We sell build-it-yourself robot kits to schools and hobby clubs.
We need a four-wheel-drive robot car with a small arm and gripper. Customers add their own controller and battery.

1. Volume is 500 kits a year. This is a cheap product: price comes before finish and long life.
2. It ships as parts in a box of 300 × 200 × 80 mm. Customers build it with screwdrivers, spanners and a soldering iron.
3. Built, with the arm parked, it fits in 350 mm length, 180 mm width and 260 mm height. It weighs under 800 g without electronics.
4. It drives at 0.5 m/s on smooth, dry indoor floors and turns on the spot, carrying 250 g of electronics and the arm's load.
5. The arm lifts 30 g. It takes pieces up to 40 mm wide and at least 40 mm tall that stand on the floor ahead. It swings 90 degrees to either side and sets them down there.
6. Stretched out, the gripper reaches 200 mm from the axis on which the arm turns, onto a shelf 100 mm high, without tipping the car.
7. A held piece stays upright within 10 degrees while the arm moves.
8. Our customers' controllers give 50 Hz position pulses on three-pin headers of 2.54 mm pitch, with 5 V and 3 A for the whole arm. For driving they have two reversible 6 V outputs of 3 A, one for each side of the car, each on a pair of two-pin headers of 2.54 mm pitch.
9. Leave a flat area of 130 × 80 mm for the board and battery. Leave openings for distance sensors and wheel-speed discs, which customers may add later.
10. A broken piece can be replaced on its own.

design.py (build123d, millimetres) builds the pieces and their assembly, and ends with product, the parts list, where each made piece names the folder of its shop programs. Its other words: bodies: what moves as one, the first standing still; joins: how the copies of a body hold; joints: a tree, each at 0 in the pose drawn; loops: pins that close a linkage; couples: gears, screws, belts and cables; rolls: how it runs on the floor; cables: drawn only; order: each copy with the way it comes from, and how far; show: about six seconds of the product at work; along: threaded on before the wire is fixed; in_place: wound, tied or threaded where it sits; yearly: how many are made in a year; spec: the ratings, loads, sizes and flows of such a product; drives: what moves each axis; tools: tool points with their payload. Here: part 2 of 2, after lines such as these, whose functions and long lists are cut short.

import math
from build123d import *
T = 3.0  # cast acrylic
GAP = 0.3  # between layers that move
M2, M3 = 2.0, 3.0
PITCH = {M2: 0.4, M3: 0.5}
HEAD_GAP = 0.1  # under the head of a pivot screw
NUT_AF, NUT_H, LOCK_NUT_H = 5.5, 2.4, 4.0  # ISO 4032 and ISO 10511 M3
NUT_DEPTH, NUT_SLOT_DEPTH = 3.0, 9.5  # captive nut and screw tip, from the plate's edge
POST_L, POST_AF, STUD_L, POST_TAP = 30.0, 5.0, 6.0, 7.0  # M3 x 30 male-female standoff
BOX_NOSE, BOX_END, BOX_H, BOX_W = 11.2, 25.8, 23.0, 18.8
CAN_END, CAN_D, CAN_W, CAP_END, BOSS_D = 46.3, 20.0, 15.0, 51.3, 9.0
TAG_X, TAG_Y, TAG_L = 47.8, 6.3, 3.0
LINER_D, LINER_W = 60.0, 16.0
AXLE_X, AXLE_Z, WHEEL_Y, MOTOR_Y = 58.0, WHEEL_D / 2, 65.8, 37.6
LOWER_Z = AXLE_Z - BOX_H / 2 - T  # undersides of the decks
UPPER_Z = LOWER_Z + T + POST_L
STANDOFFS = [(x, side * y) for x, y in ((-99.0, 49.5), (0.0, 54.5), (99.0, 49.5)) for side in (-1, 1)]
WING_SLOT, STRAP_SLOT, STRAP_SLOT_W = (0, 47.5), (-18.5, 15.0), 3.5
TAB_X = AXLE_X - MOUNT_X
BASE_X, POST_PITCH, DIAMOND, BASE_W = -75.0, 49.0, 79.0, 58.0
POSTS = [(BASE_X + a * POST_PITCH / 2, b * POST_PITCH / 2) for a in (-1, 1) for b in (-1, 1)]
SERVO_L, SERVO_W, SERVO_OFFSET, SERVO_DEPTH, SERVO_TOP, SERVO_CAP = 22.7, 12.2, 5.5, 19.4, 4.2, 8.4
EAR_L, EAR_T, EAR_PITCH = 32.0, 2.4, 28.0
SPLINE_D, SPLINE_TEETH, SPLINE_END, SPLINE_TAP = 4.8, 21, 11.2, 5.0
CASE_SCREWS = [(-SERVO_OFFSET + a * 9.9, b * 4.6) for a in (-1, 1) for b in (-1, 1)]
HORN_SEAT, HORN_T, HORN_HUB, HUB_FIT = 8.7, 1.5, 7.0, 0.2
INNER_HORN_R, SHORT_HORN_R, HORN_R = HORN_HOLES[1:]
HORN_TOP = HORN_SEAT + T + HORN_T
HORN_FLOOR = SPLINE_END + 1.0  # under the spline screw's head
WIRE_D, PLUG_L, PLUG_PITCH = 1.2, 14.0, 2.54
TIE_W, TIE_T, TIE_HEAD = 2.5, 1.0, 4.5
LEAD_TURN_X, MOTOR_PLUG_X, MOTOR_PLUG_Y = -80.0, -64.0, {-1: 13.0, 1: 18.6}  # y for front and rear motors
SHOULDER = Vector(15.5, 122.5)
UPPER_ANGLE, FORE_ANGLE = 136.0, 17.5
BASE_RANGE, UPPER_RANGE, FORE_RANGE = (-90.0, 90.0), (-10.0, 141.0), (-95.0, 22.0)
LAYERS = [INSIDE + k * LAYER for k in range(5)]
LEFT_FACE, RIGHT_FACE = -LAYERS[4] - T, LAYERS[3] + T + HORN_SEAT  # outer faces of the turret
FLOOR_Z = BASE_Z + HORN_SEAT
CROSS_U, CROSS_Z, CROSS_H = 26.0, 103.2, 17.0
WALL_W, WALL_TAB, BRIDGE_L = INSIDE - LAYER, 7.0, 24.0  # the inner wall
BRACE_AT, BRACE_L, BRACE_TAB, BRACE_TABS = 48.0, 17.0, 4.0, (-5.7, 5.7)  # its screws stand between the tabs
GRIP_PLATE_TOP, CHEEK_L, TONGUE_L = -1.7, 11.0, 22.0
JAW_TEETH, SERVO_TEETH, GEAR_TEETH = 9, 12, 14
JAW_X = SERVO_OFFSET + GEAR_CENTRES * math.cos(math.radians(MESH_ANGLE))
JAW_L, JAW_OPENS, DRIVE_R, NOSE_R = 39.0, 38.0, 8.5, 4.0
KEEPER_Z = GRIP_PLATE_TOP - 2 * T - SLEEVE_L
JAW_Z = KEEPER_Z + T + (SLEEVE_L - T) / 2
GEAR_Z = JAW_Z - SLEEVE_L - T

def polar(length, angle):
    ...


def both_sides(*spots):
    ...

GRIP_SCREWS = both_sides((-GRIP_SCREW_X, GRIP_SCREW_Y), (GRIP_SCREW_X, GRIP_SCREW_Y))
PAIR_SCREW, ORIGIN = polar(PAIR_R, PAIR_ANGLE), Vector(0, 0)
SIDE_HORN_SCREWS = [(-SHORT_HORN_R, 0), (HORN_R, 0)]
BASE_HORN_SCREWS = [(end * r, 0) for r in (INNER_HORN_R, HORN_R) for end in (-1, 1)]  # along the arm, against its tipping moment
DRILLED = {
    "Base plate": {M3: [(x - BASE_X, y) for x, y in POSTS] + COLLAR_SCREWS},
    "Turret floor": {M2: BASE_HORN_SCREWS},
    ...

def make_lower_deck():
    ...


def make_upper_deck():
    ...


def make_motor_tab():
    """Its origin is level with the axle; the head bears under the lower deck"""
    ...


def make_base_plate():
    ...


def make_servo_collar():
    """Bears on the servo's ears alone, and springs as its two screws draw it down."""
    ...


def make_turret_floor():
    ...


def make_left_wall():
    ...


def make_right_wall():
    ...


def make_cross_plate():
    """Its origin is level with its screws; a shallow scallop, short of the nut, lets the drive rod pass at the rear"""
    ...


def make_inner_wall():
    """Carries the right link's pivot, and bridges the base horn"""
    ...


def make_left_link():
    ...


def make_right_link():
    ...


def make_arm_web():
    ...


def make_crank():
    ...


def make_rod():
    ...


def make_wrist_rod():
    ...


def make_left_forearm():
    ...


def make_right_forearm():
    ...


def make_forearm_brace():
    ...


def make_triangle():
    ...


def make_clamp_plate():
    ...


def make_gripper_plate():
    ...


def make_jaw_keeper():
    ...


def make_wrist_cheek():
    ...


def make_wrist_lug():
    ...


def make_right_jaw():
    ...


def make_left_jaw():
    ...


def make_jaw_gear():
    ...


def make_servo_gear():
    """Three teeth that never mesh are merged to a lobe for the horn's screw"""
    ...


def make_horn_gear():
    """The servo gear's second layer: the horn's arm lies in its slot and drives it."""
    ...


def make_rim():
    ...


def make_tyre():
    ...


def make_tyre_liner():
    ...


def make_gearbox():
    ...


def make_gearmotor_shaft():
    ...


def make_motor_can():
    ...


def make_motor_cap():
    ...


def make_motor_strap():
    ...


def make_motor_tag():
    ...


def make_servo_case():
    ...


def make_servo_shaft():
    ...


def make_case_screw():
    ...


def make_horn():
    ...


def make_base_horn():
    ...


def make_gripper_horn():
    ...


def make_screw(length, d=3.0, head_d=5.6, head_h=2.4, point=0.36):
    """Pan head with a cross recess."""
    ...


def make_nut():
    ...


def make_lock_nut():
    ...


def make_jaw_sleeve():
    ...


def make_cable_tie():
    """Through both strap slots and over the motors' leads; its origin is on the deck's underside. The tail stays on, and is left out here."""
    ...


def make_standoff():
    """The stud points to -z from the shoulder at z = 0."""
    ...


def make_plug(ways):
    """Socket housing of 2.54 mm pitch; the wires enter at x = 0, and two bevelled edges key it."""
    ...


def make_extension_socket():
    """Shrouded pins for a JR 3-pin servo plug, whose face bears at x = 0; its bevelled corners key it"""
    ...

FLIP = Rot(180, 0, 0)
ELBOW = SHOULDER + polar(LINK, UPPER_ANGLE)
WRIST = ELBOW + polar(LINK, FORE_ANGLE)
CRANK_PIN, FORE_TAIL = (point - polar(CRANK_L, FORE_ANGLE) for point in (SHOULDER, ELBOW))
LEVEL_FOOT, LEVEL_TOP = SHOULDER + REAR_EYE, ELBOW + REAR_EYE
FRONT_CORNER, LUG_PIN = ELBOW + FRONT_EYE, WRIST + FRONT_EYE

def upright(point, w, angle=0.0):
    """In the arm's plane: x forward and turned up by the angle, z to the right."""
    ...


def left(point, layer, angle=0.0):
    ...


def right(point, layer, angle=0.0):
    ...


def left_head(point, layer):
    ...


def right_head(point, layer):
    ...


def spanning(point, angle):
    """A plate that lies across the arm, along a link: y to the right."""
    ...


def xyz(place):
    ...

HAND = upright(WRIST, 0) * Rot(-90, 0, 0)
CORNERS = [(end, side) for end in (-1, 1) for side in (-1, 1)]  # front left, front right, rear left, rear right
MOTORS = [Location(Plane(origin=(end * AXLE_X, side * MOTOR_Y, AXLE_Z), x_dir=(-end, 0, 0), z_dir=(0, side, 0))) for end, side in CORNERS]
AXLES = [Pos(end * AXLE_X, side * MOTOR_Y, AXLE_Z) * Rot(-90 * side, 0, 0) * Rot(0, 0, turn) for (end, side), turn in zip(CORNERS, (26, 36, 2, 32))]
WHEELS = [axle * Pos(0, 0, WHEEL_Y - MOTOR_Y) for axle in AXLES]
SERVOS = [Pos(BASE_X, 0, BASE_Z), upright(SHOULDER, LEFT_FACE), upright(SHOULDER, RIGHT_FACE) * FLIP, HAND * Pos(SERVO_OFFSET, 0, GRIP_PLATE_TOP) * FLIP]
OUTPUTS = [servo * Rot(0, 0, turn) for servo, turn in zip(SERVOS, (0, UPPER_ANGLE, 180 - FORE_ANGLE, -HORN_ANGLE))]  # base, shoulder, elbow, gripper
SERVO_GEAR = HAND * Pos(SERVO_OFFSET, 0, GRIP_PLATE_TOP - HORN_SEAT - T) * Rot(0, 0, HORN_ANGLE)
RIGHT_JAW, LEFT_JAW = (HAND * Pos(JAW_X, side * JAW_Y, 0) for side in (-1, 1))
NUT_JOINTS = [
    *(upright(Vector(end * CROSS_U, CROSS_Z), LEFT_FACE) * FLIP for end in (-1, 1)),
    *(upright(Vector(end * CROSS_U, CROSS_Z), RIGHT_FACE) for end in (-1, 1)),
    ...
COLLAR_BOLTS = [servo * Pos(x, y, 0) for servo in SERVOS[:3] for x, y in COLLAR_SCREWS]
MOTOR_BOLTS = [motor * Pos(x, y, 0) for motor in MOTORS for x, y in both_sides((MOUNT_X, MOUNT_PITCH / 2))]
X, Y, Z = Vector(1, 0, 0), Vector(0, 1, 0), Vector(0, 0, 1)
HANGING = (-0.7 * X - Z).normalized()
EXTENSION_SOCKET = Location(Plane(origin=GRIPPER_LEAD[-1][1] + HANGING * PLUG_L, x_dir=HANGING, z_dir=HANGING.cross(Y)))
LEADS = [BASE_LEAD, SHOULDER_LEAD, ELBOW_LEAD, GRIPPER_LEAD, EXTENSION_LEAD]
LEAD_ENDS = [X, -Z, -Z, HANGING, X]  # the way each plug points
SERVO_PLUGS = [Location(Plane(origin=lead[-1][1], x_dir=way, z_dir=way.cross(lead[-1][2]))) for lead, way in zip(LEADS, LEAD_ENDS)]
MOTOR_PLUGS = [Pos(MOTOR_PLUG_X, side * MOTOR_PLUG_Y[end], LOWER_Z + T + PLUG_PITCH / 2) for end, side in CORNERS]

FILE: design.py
def servo_wires(lead, source, last_way):
    """Brown, red and orange side by side; they stay one wire's width apart right up to the plug."""
    points = [point for _, point, _ in lead]
    ways = [Plane(source).x_dir, *(((b - a).normalized() + (c - b).normalized()).normalized() for a, b, c in zip(points, points[1:], points[2:])), last_way]
    widths = [(width - way * width.dot(way)).normalized() for (_, _, width), way in zip(lead, ways)]
    return [{"d": WIRE_D, "finish": colour, "through": [[body, list(point + width * k * WIRE_D), list(way)] for (body, point, _), width, way in zip(lead, widths, ways)]}
            for k, colour in ((1, "#e8802c plastic"), (0, "#c0301c plastic"), (-1, "#4a2418 plastic"))]


def motor_wires(motor, plug, end, side):
    """Red and black run from the solder tags under the tie and lie in a loop below the diamond, through which the plug is drawn up"""
    lying, wires = LOWER_Z + T + WIRE_D / 2, []
    for pole, colour in ((1, "#c0201c plastic"), (-1, "black plastic")):
        tag = (motor * Pos(TAG_X, pole * TAG_Y, -CAN_W / 2 - TAG_L)).position
        out, back = (side * (2 - end) + pole / 2) * WIRE_D, plug.position.Y - pole * PLUG_PITCH / 2
        tie = Vector(STRAP_SLOT[0] + TIE_W, out, lying)
        path = [(tag, -side * Y), ((tag.X + (tie.X - tag.X) / 5, out + side * 7, (tag.Z + lying) / 2), tie - tag), (tie, -X),
                ((LEAD_TURN_X, out, lying), -X), ((LEAD_TURN_X - abs(back - out) / 2, (out + back) / 2, lying), side * Y), ((LEAD_TURN_X, back, lying), X),
                ((MOTOR_PLUG_X, back, plug.position.Z), X)]
        wires.append({"d": WIRE_D, "finish": colour, "through": [["chassis", list(point), list(way.normalized())] for point, way in path]})
    return wires


if __name__ == "__main__":
    motor_tab, collar, cross_plate, rod = make_motor_tab(), make_servo_collar(), make_cross_plate(), make_rod()
    rim, tyre, liner = make_rim(), make_tyre(), make_tyre_liner()
    gearbox, shaft, can, cap, strap, tag = make_gearbox(), make_gearmotor_shaft(), make_motor_can(), make_motor_cap(), make_motor_strap(), make_motor_tag()
    servo_case, servo_shaft, case_screw, horn = make_servo_case(), make_servo_shaft(), make_case_screw(), make_horn()
    m3 = {length: make_screw(length) for length in (6, 8, 10, 12, 14, 30)}
    m2 = {length: make_screw(length, M2, 4.0, 1.6, point=0.24) for length in (4, 5)}
    horn_screw = make_screw(6.5, 2.2, 4.2, 1.83, point=1.76)
    nut, lock_nut, sleeve, standoff = make_nut(), make_lock_nut(), make_jaw_sleeve(), make_standoff()
    servo_plug, motor_plug = make_plug(3), make_plug(2)
    assembly = Compound(children=[
        Pos(0, 0, LOWER_Z) * make_lower_deck(),  # Lower deck-1
        Pos(0, 0, UPPER_Z) * make_upper_deck(),  # Upper deck-1
        *[Pos(end * TAB_X, side * MOTOR_Y + k * (BOX_W + T) / 2 + T / 2, AXLE_Z) * Rot(90, 0, 0) * motor_tab for end, side in CORNERS for k in (-1, 1)],  # Motor tab
        *[motor * gearbox for motor in MOTORS],  # Gearbox
        *[motor * can for motor in MOTORS],  # Motor can
        *[motor * cap for motor in MOTORS],  # Motor cap
        *[motor * strap for motor in MOTORS],  # Motor strap
        *[motor * Pos(x, y, -CAN_W / 2) * tag for motor in MOTORS for x, y in both_sides((TAG_X, TAG_Y))],  # Motor tag
        *[axle * shaft for axle in AXLES],  # Gearmotor shaft
        *[bolt * Pos(0, 0, BOX_W / 2 + T) * m3[30] for bolt in MOTOR_BOLTS],  # Motor screw
        *[bolt * Pos(0, 0, -BOX_W / 2 - T) * FLIP * lock_nut for bolt in MOTOR_BOLTS],  # Lock nut
        *[wheel * rim for wheel in WHEELS],  # Rim
        *[wheel * tyre for wheel in WHEELS],  # Tyre
        *[wheel * Pos(0, 0, -LINER_W / 2) * liner for wheel in WHEELS],  # Tyre liner
        *[Pos(x, y, LOWER_Z + T) * standoff for x, y in STANDOFFS],  # Standoff
        *[Pos(x, y, LOWER_Z - NUT_H) * nut for x, y in STANDOFFS],  # Nut
        *[Pos(x, y, UPPER_Z + T) * m3[8] for x, y in STANDOFFS],  # Deck screw
        *[Pos(x, y, UPPER_Z + T + POST_L) * FLIP * standoff for x, y in POSTS],  # Standoff
        *[Pos(x, y, UPPER_Z) * FLIP * m3[8] for x, y in POSTS],  # Deck screw
        SERVOS[0] * make_base_plate(),  # Base plate-1
        *[servo * servo_case for servo in SERVOS],  # Servo case
        *[servo * Pos(x, y, 1 - SERVO_DEPTH) * case_screw for servo in SERVOS for x, y in CASE_SCREWS],  # Servo case screw
        *[output * servo_shaft for output in OUTPUTS],  # Servo shaft
        *[servo * Pos(0, 0, -EAR_T - T) * collar for servo in SERVOS[:3]],  # Servo collar
        *[bolt * Pos(0, 0, -EAR_T - T) * FLIP * m3[8] for bolt in COLLAR_BOLTS],  # Collar screw
        OUTPUTS[0] * make_base_horn(),  # Base horn-1
        *[output * horn for output in OUTPUTS[1:3]],  # Horn
        OUTPUTS[3] * make_gripper_horn(),  # Gripper horn-1
        *[output * Pos(0, 0, HORN_FLOOR) * m2[5] for output in OUTPUTS],  # Spline screw
        *[OUTPUTS[0] * Pos(x, y, HORN_TOP) * m2[4] for x, y in BASE_HORN_SCREWS],  # Floor screw
        *[OUTPUTS[1] * Pos(x, y, HORN_TOP + T) * horn_screw for x, y in SIDE_HORN_SCREWS],  # Horn screw
        *[OUTPUTS[2] * Pos(x, y, HORN_SEAT) * FLIP * horn_screw for x, y in SIDE_HORN_SCREWS],  # Horn screw
        OUTPUTS[3] * Pos(SHORT_HORN_R, 0, HORN_SEAT) * FLIP * horn_screw,  # Horn screw-5
        Pos(BASE_X, 0, FLOOR_Z) * make_turret_floor(),  # Turret floor-1
        upright(ORIGIN, LEFT_FACE) * make_left_wall(),  # Left wall-1
        upright(ORIGIN, RIGHT_FACE - T) * make_right_wall(),  # Right wall-1
        upright(ORIGIN, WALL_W) * make_inner_wall(),  # Inner wall-1
        *[Location(Plane(origin=(BASE_X - end * CROSS_U - T / 2, 0, CROSS_Z), x_dir=(0, 1, 0), z_dir=(1, 0, 0))) * cross_plate for end in (-1, 1)],  # Cross plate
        *[joint * m3[12] for joint in NUT_JOINTS],  # Frame screw
        *[joint * Pos(0, 0, -T - NUT_DEPTH - NUT_H) * nut for joint in NUT_JOINTS],  # Nut
        left(SHOULDER, 0, UPPER_ANGLE) * make_left_link(),  # Left link-1
        right(SHOULDER, 0, UPPER_ANGLE) * make_right_link(),  # Right link-1
        spanning(SHOULDER, UPPER_ANGLE) * make_arm_web(),  # Arm web-1
        right(SHOULDER, 3, FORE_ANGLE + 180) * make_crank(),  # Crank-1
        right(CRANK_PIN, 2, UPPER_ANGLE) * rod,  # Rod-1
        left(LEVEL_FOOT, 3, UPPER_ANGLE) * rod,  # Rod-2
        left(FRONT_CORNER, 1, FORE_ANGLE) * make_wrist_rod(),  # Wrist rod-1
        left(ELBOW, 2) * make_triangle(),  # Triangle-1
        left(ELBOW, 1, FORE_ANGLE) * make_left_forearm(),  # Left forearm-1
        right(ELBOW, 1, FORE_ANGLE) * make_right_forearm(),  # Right forearm-1
        spanning(ELBOW + polar(BRACE_AT, FORE_ANGLE), FORE_ANGLE) * make_forearm_brace(),  # Forearm brace-1
        right_head(SHOULDER, 0) * m3[6],  # Pivot screw-1
        right_head(CRANK_PIN, 3) * m3[6],  # Pivot screw-2
        right_head(FORE_TAIL, 2) * m3[6],  # Pivot screw-3
        right_head(ELBOW, 1) * m3[6],  # Pivot screw-4
        left_head(LEVEL_FOOT, 4) * m3[6],  # Pivot screw-5
        left_head(LEVEL_TOP, 3) * m3[6],  # Pivot screw-6
        upright(FRONT_CORNER, HEAD_GAP - LAYERS[1]) * m3[6],  # Pivot screw-7
        left_head(LUG_PIN, 1) * m3[6],  # Pivot screw-8
        left_head(WRIST, 1) * m3[6],  # Wrist screw-1
        right_head(WRIST, 1) * m3[6],  # Wrist screw-2
        left_head(ELBOW, 2) * m3[10],  # Elbow screw-1
        HAND * Pos(0, 0, GRIP_PLATE_TOP - T) * make_gripper_plate(),  # Gripper plate-1
        HAND * Pos(0, 0, GRIP_PLATE_TOP + EAR_T) * make_clamp_plate(),  # Clamp plate-1
        left(WRIST, 0) * make_wrist_lug(),  # Wrist lug-1
        right(WRIST, 0) * make_wrist_cheek(),  # Wrist cheek-1
        *[HAND * Pos(x, y, GRIP_PLATE_TOP + EAR_T + T) * m3[8] for x, y in GRIP_SCREWS],  # Clamp screw
        RIGHT_JAW * Pos(0, 0, JAW_Z) * make_right_jaw(),  # Right jaw-1
        LEFT_JAW * Pos(0, 0, JAW_Z) * make_left_jaw(),  # Left jaw-1
        HAND * Pos(0, 0, KEEPER_Z) * make_jaw_keeper(),  # Jaw keeper-1
        *[pivot * Pos(0, 0, KEEPER_Z + T) * sleeve for pivot in (RIGHT_JAW, LEFT_JAW)],  # Jaw sleeve
        RIGHT_JAW * Pos(DRIVE_R, 0, GEAR_Z + T) * sleeve,  # Jaw sleeve-3
        LEFT_JAW * Pos(0, 0, GRIP_PLATE_TOP) * m3[10],  # Jaw screw-1
        RIGHT_JAW * Pos(0, 0, GRIP_PLATE_TOP) * m3[14],  # Jaw axle screw-1
        RIGHT_JAW * Pos(0, 0, GEAR_Z) * make_jaw_gear(),  # Jaw gear-1
        RIGHT_JAW * Pos(DRIVE_R, 0, GEAR_Z) * FLIP * m3[10],  # Jaw drive screw-1
        SERVO_GEAR * make_servo_gear(),  # Servo gear-1
        SERVO_GEAR * Pos(0, 0, -T) * make_horn_gear(),  # Horn gear-1
        SERVO_GEAR * Pos(PAIR_SCREW) * Pos(0, 0, -T) * FLIP * m3[6],  # Gear screw-1
        *[place * servo_plug for place in SERVO_PLUGS],  # Servo plug
        EXTENSION_SOCKET * make_extension_socket(),  # Extension socket-1
        *[place * motor_plug for place in MOTOR_PLUGS],  # Motor plug
        Pos(STRAP_SLOT[0], 0, LOWER_Z) * make_cable_tie(),  # Cable tie-1
    ])


def copies(name, *numbers):
    return [f"{name}-{k}" for k in numbers]


def run(name, first, last):
    return copies(name, *range(first, last + 1))


def put(names, way, travel):
    return {"put": names, "from": way, "travel": travel}


def thread(male, start, end, d=M3):
    return {"male": male, "d": d, "pitch": PITCH[d], "from": list(start), "to": list(end)}


def acrylic(name):
    threads = [thread(False, Vector(spot) + (0, 0, T), Vector(spot), d) for d, spots in DRILLED.get(name, {}).items() if d in PITCH for spot in spots]
    return {"folder": name.lower().replace(" ", "_"), "material": "acrylic", "finish": "#16151c plastic", "threads": threads}


def patch_screw(length, grams):
    """Its patch keeps it where it is set in the tapped plate; a pivot is left a fifth of a turn slack."""
    return {"bought": f"pan head screw M3x{length}, cross recess, with polyamide locking patch to DIN 267-28", "material": "steel", "finish": "zinc steel",
            "grams": grams, "threads": [thread(True, (0, 0, 0), (0, 0, -length))]}


def hinge(name, on, moves, place, axis=(0, 1, 0), **more):
    return {"name": name, "type": "hinge", "on": on, "moves": moves, "at": xyz(place), "axis": list(axis), **more}


def servo_unit(k):
    return [f"Servo case-{k}", f"Servo shaft-{k}", *run("Servo case screw", 4 * k - 3, 4 * k)]


def collar_steps(k, way):
    return [put([f"Servo collar-{k}"], way, 22), put(run("Collar screw", 2 * k - 1, 2 * k), way, 25)]


def motor_unit(k):
    return [f"{part}-{k}" for part in ("Gearbox", "Motor can", "Motor cap", "Motor strap", "Gearmotor shaft")] + run("Motor tag", 2 * k - 1, 2 * k)


ACRYLIC_PIECES = [
    "Lower deck", "Upper deck", "Motor tab", "Base plate", "Servo collar", "Turret floor", "Left wall", "Right wall", "Cross plate", "Inner wall",
    "Left link", "Right link", "Arm web", "Crank", "Rod", "Wrist rod", "Triangle", "Left forearm", "Right forearm", "Forearm brace",
    "Gripper plate", "Clamp plate", "Wrist lug", "Wrist cheek", "Right jaw", "Left jaw", "Jaw keeper", "Jaw gear", "Servo gear", "Horn gear",
]
GEARMOTOR = "TT DC gear motor 6 V 250 rpm, 48:1, 1.2 A stalled"
WHEEL = "TT wheel 66 x 27 with rubber tyre, for a 5.4 mm double-flat shaft"
SERVO = "SG90 micro servo 9 g, 4.8 to 6 V, 0.18 N m, 0.7 A stalled"
WHEEL_NAMES = ["front left wheel", "front right wheel", "rear left wheel", "rear right wheel"]
ABOVE, BELOW, LEFT, RIGHT, FRONT, REAR = [0, 0, 1], [0, 0, -1], [0, -1, 0], [0, 1, 0], [-1, 0, 0], [1, 0, 0]
ALONG_UPPER, ACROSS_UPPER = (list(Plane(upright(ORIGIN, 0, UPPER_ANGLE + turn)).x_dir) for turn in (0, -90))
ACROSS_FORE = list(Plane(upright(ORIGIN, 0, FORE_ANGLE + 90)).x_dir)
SERVO_TRAVEL = JAW_OPENS * GEAR_TEETH / SERVO_TEETH

product = {
    "name": "4WD robot car with arm",
    "yearly": 500,
    "pieces": {
        **{name: acrylic(name) for name in ACRYLIC_PIECES},
        "Rim": {"bought": WHEEL, "material": "PA6", "finish": "#dcd628 plastic", "grams": 14},
        "Tyre": {"bought": WHEEL, "material": "rubber NR", "finish": "black rubber", "grams": 19},
        "Tyre liner": {"bought": WHEEL, "material": "foam", "finish": "dark grey foam", "grams": 1},
        "Gearbox": {"bought": GEARMOTOR, "material": "ABS", "finish": "#e0d020 plastic", "grams": 11.5},
        "Motor can": {"bought": GEARMOTOR, "material": "steel", "finish": "zinc steel", "grams": 14.5},
        "Motor cap": {"bought": GEARMOTOR, "material": "PA6", "finish": "#b8b6ae plastic", "grams": 1.8},
        "Motor strap": {"bought": GEARMOTOR, "material": "PVC", "finish": "clear", "grams": 0.6},
        "Motor tag": {"bought": GEARMOTOR, "material": "brass", "finish": "brass", "grams": 0.025},
        "Gearmotor shaft": {"bought": GEARMOTOR, "material": "acetal (POM)", "finish": "white plastic", "grams": 1.5},
        "Servo case": {"bought": SERVO, "material": "PC", "finish": "#1c24a0 plastic", "grams": 7.8},
        "Servo case screw": {"bought": SERVO, "material": "steel", "finish": "zinc steel", "grams": 0.2},
        "Servo shaft": {"bought": SERVO, "material": "acetal (POM)", "finish": "white plastic", "grams": 0.4,
                        "threads": [thread(False, (0, 0, SPLINE_END), (0, 0, SPLINE_END - SPLINE_TAP), d=M2)]},
        **{name: {"bought": "two-armed nylon horn, 21-tooth spline", "material": "PA6", "finish": "white plastic", "grams": 0.4} for name in ("Horn", "Base horn")},
        "Gripper horn": {"bought": "one-armed nylon horn, 21-tooth spline", "material": "PA6", "finish": "white plastic", "grams": 0.3},
        "Standoff": {"bought": "hex standoff M3 x 30, male-female, nickel-plated brass", "material": "brass", "finish": "nickel", "grams": 5,
                     "threads": [thread(True, (0, 0, 0), (0, 0, -STUD_L)), thread(False, (0, 0, POST_L), (0, 0, POST_L - POST_TAP))]},
        "Pivot screw": patch_screw(6, grams=0.65),
        "Wrist screw": patch_screw(6, grams=0.65),
        "Elbow screw": patch_screw(10, grams=0.85),
        "Gear screw": {"bought": "ISO7045 M3x6"},
        "Clamp screw": {"bought": "ISO7045 M3x8"},
        "Jaw screw": {"bought": "ISO7045 M3x10"},  # draws plate, sleeve and keeper tight
        "Jaw axle screw": {"bought": "ISO7045 M3x14"},  # likewise, and runs on right through the jaw gear
        "Jaw drive screw": {"bought": "ISO7045 M3x10"},
        "Deck screw": {"bought": "ISO7045 M3x8"},
        "Frame screw": {"bought": "ISO7045 M3x12"},
        "Collar screw": patch_screw(8, grams=0.75),  # set a fifth of a turn past touching, which springs the collar onto the ears
        "Floor screw": {"bought": "ISO7045 M2x4"},  # its head bears on the base horn
        "Motor screw": {"bought": "ISO7045 M3x30"},
        "Spline screw": {"bought": "ISO7045 M2x5"},
        "Horn screw": {"bought": "TAPPING 2.2x6.5"},
        "Nut": {"bought": "ISO4032 M3"},
        "Lock nut": {"bought": "ISO10511 M3"},  # the gearmotors shake
        "Jaw sleeve": {"bought": "round spacer 4.5 x 3.2 x 3.5, nickel-plated brass", "material": "brass", "finish": "nickel", "grams": 0.25},
        "Cable tie": {"bought": "cable tie 100 x 2.5", "material": "PA6", "finish": "black plastic", "grams": 0.25},
        "Servo plug": {"bought": "JR 3-pin plug, 2.54 mm, 3 A", "material": "PBT-GF30", "finish": "black plastic", "grams": 0.4},
        "Extension socket": {"bought": "JR 3-pin socket of a 200 mm servo extension lead, 3 A", "material": "PBT-GF30", "finish": "black plastic", "grams": 0.7},
        "Motor plug": {"bought": "2-pin plug, 2.54 mm, 3 A", "material": "PBT-GF30", "finish": "black plastic", "grams": 0.3},
    },
    "bodies": {
        "chassis": ["Lower deck-1"],
        **{name: [f"{part}-{k}" for part in ("Gearmotor shaft", "Rim", "Tyre", "Tyre liner")] for k, name in enumerate(WHEEL_NAMES, 1)},
        "turret": ["Turret floor-1", "Left wall-1", "Right wall-1", "Inner wall-1", *run("Cross plate", 1, 2), *run("Frame screw", 1, 4), *run("Nut", 7, 10),
                   "Servo shaft-1", "Base horn-1", "Spline screw-1", *run("Floor screw", 1, 4), "Pivot screw-1",
                   *run("Servo case", 2, 3), *run("Servo case screw", 5, 12), *run("Servo collar", 2, 3), *run("Collar screw", 3, 6),
                   "Servo plug-4", "Extension socket-1"],  # this pair hangs in the gripper's lead
        "upper arm": ["Left link-1", "Right link-1", "Arm web-1", *run("Frame screw", 5, 6), *run("Nut", 11, 12),
                      "Servo shaft-2", "Horn-1", "Spline screw-2", *run("Horn screw", 1, 2), "Pivot screw-4", "Elbow screw-1"],
        "crank": ["Crank-1", "Servo shaft-3", "Horn-2", "Spline screw-3", *run("Horn screw", 3, 4)],
        "drive rod": ["Rod-1", "Pivot screw-2"],
        "forearm": ["Right forearm-1", "Left forearm-1", "Forearm brace-1", *run("Frame screw", 7, 8), *run("Nut", 13, 14), "Pivot screw-3"],
        "levelling rod": ["Rod-2", "Pivot screw-5"],
        "triangle": ["Triangle-1", *run("Pivot screw", 6, 7)],
        "wrist rod": ["Wrist rod-1"],
        "gripper": ["Gripper plate-1", "Clamp plate-1", "Wrist lug-1", "Wrist cheek-1", "Jaw keeper-1", "Servo case-4", *run("Servo case screw", 13, 16),
                    *run("Clamp screw", 1, 4), "Jaw screw-1", "Jaw axle screw-1", *run("Jaw sleeve", 1, 2), "Pivot screw-8", *run("Wrist screw", 1, 2)],
        "servo gear": ["Servo gear-1", "Horn gear-1", "Servo shaft-4", "Gripper horn-1", "Spline screw-4", "Horn screw-5", "Gear screw-1"],
        "right jaw": ["Right jaw-1", "Jaw gear-1", "Jaw drive screw-1", "Jaw sleeve-3"],
        "left jaw": ["Left jaw-1"],
    },
    "joins": [
        *([f"Rim-{k}", f"Gearmotor shaft-{k}", "press"] for k in range(1, 5)),  # the rims' ribs are 0.2 tight on the shafts' flats
        ["Servo plug-4", "Extension socket-1", "press"],  # the plug's spring contacts grip the pins
        ["Cable tie-1", "Lower deck-1", "tie"],  # closed by its ratchet, not knotted
    ],
    "joints": [
        *(hinge(name, "chassis", name, axle, (0, -1, 0)) for name, axle in zip(WHEEL_NAMES, AXLES)),
        # The base horn goes on with the servo centred and the arm ahead; set five teeth round, it gives ahead to astern instead.
        hinge("base", "chassis", "turret", SERVOS[0], ABOVE, range=list(BASE_RANGE)),
        # Nothing latches: the controller keeps the angle between upper arm and forearm within 26 and 150 degrees.
        hinge("shoulder", "turret", "upper arm", upright(SHOULDER, 0), range=[end - UPPER_ANGLE for end in UPPER_RANGE], after={"elbow": -27 - FORE_ANGLE}),
        hinge("elbow", "turret", "crank", right(SHOULDER, 3), range=[end - FORE_ANGLE for end in FORE_RANGE], after={"shoulder": 52 - UPPER_ANGLE}),
        hinge("crank pin", "crank", "drive rod", right(CRANK_PIN, 3)),
        hinge("forearm pivot", "upper arm", "forearm", upright(ELBOW, 0)),
        hinge("levelling rod foot", "turret", "levelling rod", left(LEVEL_FOOT, 3)),
        hinge("triangle pivot", "upper arm", "triangle", left(ELBOW, 2)),
        hinge("wrist rod foot", "triangle", "wrist rod", left(FRONT_CORNER, 1)),
        hinge("wrist", "forearm", "gripper", HAND),
        hinge("grip", "gripper", "servo gear", SERVOS[3], ABOVE, range=[0, SERVO_TRAVEL]),
        hinge("right jaw", "gripper", "right jaw", RIGHT_JAW * Pos(0, 0, JAW_Z), ABOVE),
        hinge("left jaw", "gripper", "left jaw", LEFT_JAW * Pos(0, 0, JAW_Z), ABOVE),
    ],
    "loops": [
        {"between": ["drive rod", "forearm"], "at": xyz(right(FORE_TAIL, 2)), "axis": RIGHT},
        {"between": ["levelling rod", "triangle"], "at": xyz(left(LEVEL_TOP, 2)), "axis": RIGHT},
        {"between": ["wrist rod", "gripper"], "at": xyz(left(LUG_PIN, 0)), "axis": RIGHT},
    ],
    "couples": [
        {"follows": "right jaw", "drive": "grip", "ratio": -SERVO_TEETH / GEAR_TEETH, "between": ["Jaw gear-1", "Servo gear-1"]},
        {"follows": "left jaw", "drive": "right jaw", "ratio": -1, "between": ["Left jaw-1", "Right jaw-1"]},
    ],
    "drives": [  # peak is the stall torque; no lasting torque is published, so rated is an estimate, half of it or less
        *({"joint": name, "by": [f"Gearbox-{k}", f"Gearmotor shaft-{k}"], "rated": 0.04, "peak": 0.1, "speed": 1500} for k, name in enumerate(WHEEL_NAMES, 1)),
        *({"joint": name, "by": [f"Servo case-{k}", f"Servo shaft-{k}"], "rated": 0.09, "peak": 0.18, "speed": 500} for k, name in enumerate(("base", "shoulder", "elbow", "grip"), 1)),
    ],
    "tools": [{"on": "Gripper plate-1", "at": xyz(HAND * Pos(JAW_X + JAW_L - 6, 0, JAW_Z + T / 2)), "payload_kg": 0.03}],
    "rolls": {"along": FRONT, "wheels": [[name, f"Tyre-{k}"] for k, name in enumerate(WHEEL_NAMES, 1)]},
    # The kit has no board, battery or switch: every lead ends in a plug for the user's controller, which gives these rails.
    #   Battery: two protected lithium-ion cells, 7.4 V, 7 A with all stalled, 7.5 A fuse; its main switch is the stop and cuts both rails below.
    #   Motor rail: 6 V mean, 4.8 A stalled, from a dual H-bridge of 3 A a channel.
    #     Left channel: gearmotors 1 and 3. Right channel: gearmotors 2 and 4. Each by its red and black 24 AWG lead and Motor plug 1 to 4.
    #     Red is on the same tag of every gearmotor and on the same pin of every plug, so the two wheels of a side turn the same way;
    #     the two channels take opposite signs to drive straight.
    #   Servo rail: 5 V, 3 A, from its own regulator with 470 uF; 0.7 A a servo, stalled.
    #     Base, shoulder, elbow and gripper servo: Servo plug 1, 2, 3 and, by the extension, 5; brown is ground, red 5 V, orange the 50 Hz pulse.
    #     Each servo holds its own driver and potentiometer. There are no brakes, other sensors or fans.
    "cables": [
        *(wire for lead, source, way in zip(LEADS, [*SERVOS, EXTENSION_SOCKET], LEAD_ENDS) for wire in servo_wires(lead, source, way)),
        *(wire for motor, plug, corner in zip(MOTORS, MOTOR_PLUGS, CORNERS) for wire in motor_wires(motor, plug, *corner)),
    ],
    "order": [
        put(["Lower deck-1"], ABOVE, 10),
        put(run("Motor tab", 1, 8), BELOW, 35),
        *(put(motor_unit(k), ABOVE, 30) for k in range(1, 5)),
        put(copies("Motor screw", 1, 2, 5, 6), LEFT, 35),
        put(copies("Motor screw", 3, 4, 7, 8), RIGHT, 35),
        put(copies("Lock nut", 1, 2, 5, 6), RIGHT, 8),
        put(copies("Lock nut", 3, 4, 7, 8), LEFT, 8),
        put(run("Motor plug", 1, 4), FRONT, 20),
        {"put": ["Cable tie-1"], "in_place": "tied"},
        put(run("Standoff", 1, 6), ABOVE, 10),
        put(run("Nut", 1, 6), BELOW, 8),
        {"group": "pedestal", "steps": [
            put(["Base plate-1"], ABOVE, 10),
            put(servo_unit(1), BELOW, 15),
            *collar_steps(1, BELOW),
            put(run("Standoff", 7, 10), BELOW, 10),
            put(["Upper deck-1"], BELOW, 10),
            put(run("Deck screw", 7, 10), BELOW, 10),
        ]},
        put(["@pedestal"], ABOVE, 20),
        put(run("Deck screw", 1, 6), ABOVE, 10),
        *(put([f"{part}-{k}" for part in ("Rim", "Tyre", "Tyre liner")], [0, side, 0], 30) for k, (_, side) in enumerate(CORNERS, 1)),
        {"group": "floor", "steps": [put(["Turret floor-1"], ABOVE, 10), put(["Base horn-1"], ABOVE, 8), put(run("Floor screw", 1, 4), ABOVE, 10)]},
        put(["@floor"], ABOVE, 10),
        put(["Spline screw-1"], ABOVE, 8),
        {"group": "core", "steps": [
            put(["Inner wall-1"], ABOVE, 10),
            put(["Cross plate-1"], REAR, 8),
            put(["Cross plate-2"], FRONT, 8),
            put(copies("Nut", 7, 9), REAR, 8),
            put(copies("Nut", 8, 10), FRONT, 8),
            put(["Right link-1"], RIGHT, 25),
            put(["Pivot screw-1"], RIGHT, 10),
        ]},
        put(["@core"], ABOVE, 15),
        {"group": "driven link", "steps": [
            put(["Left link-1"], RIGHT, 10),
            put(["Horn-1"], LEFT, 8),
            put(run("Horn screw", 1, 2), RIGHT, 10),
            put(["Arm web-1"], RIGHT, 8),
            put(run("Nut", 11, 12), ACROSS_UPPER, 10),
            put(["Frame screw-5"], LEFT, 14),
        ]},
        {"group": "left side", "steps": [
            put(["Left wall-1"], RIGHT, 10),
            put(servo_unit(2), LEFT, 15),
            *collar_steps(2, LEFT),
            put(["@driven link"], RIGHT, 12),
            put(["Spline screw-2"], RIGHT, 12),
        ]},
        {"put": ["@left side"], "path": [[0, -T - GAP, 0], [0, 0, 70]]},
        put(run("Frame screw", 1, 2), LEFT, 14),
        put(["Frame screw-6"], RIGHT, 14),
        {"group": "gear pair", "steps": [
            put(["Servo gear-1"], ABOVE, 10),
            put(["Gripper horn-1"], BELOW, 8),
            put(["Horn screw-5"], ABOVE, 10),
            put(["Horn gear-1"], BELOW, 8),
            put(["Gear screw-1"], BELOW, 10),
        ]},
        {"group": "gripper", "steps": [
            put(["Gripper plate-1"], BELOW, 10),
            put(servo_unit(4), ABOVE, 15),
            put(["Clamp plate-1"], ABOVE, 22),
            put(["Wrist lug-1"], LEFT, 8),
            put(["Wrist cheek-1"], RIGHT, 8),
            put(run("Clamp screw", 1, 4), ABOVE, 25),
            put(run("Jaw sleeve", 1, 2), BELOW, 20),
            put(["Right jaw-1"], BELOW, 20),
            put(["Left jaw-1"], BELOW, 20),
            put(["Jaw keeper-1"], BELOW, 20),
            put(["Jaw screw-1", "Jaw axle screw-1"], ABOVE, 18),
            put(["Jaw sleeve-3"], BELOW, 10),
            put(["Jaw gear-1"], BELOW, 10),
            put(["Jaw drive screw-1"], BELOW, 14),
            put(["@gear pair"], BELOW, 10),
            put(["Spline screw-4"], BELOW, 10),
        ]},
        put(["Right forearm-1"], RIGHT, 20),
        put(["Pivot screw-4"], RIGHT, 10),
        put(["Forearm brace-1"], LEFT, 30),
        put(run("Nut", 13, 14), ACROSS_FORE, 10),
        put(["Frame screw-8"], RIGHT, 14),
        put(["@gripper"], LEFT, 40),
        put(["Wrist screw-2"], RIGHT, 10),
        put(["Left forearm-1"], LEFT, 20),
        put(["Wrist screw-1"], LEFT, 10),
        put(["Frame screw-7"], LEFT, 14),
        {"group": "leveller", "steps": [put(["Triangle-1"], LEFT, 10), put(["Wrist rod-1"], RIGHT, 8), put(["Pivot screw-7"], RIGHT, 10)]},
        put(["@leveller"], LEFT, 20),
        put(["Elbow screw-1", "Pivot screw-8"], LEFT, 14),
        put(["Rod-2"], ALONG_UPPER, 90),
        put(run("Pivot screw", 5, 6), LEFT, 10),
        {"group": "crank and rod", "steps": [
            put(["Crank-1"], RIGHT, 10),
            put(["Horn-2"], LEFT, 8),
            put(run("Horn screw", 3, 4), RIGHT, 10),
            put(["Rod-1"], LEFT, 8),
            put(["Pivot screw-2"], RIGHT, 10),
        ]},
        {"group": "right side", "steps": [
            put(["Right wall-1"], LEFT, 10),
            put(servo_unit(3), RIGHT, 15),
            *collar_steps(3, RIGHT),
            put(["@crank and rod"], LEFT, 12),
            put(["Spline screw-3"], LEFT, 10),
        ]},
        put(["@right side"], RIGHT, 30),
        put([*run("Frame screw", 3, 4), "Pivot screw-3"], RIGHT, 14),
        put(copies("Servo plug", 1, 5), ABOVE, 8),
        put(run("Servo plug", 2, 4), REAR, 30),
        put(["Extension socket-1"], list(HANGING), 12),
    ],
    "show": [
        {"move": {"roll": 120, "grip": SERVO_TRAVEL}, "seconds": 1.0},
        {"move": {"shoulder": -142, "elbow": -100}, "seconds": 1.3},
        {"move": {"grip": 20}, "seconds": 0.4},
        {"move": {"shoulder": -60, "elbow": -30}, "seconds": 0.8},
        {"move": {"base": 90}, "seconds": 0.8},
        {"move": {"shoulder": -146, "elbow": -84}, "seconds": 0.8},
        {"move": {"grip": SERVO_TRAVEL}, "seconds": 0.4},
        {"move": {"shoulder": -60, "elbow": -30}, "seconds": 0.6},
        {"move": {"base": 0, "shoulder": 0, "elbow": 0, "grip": 0, "roll": 0}, "seconds": 1.0},
    ],
    "spec": {"grams": 650, "volts": 6},
}
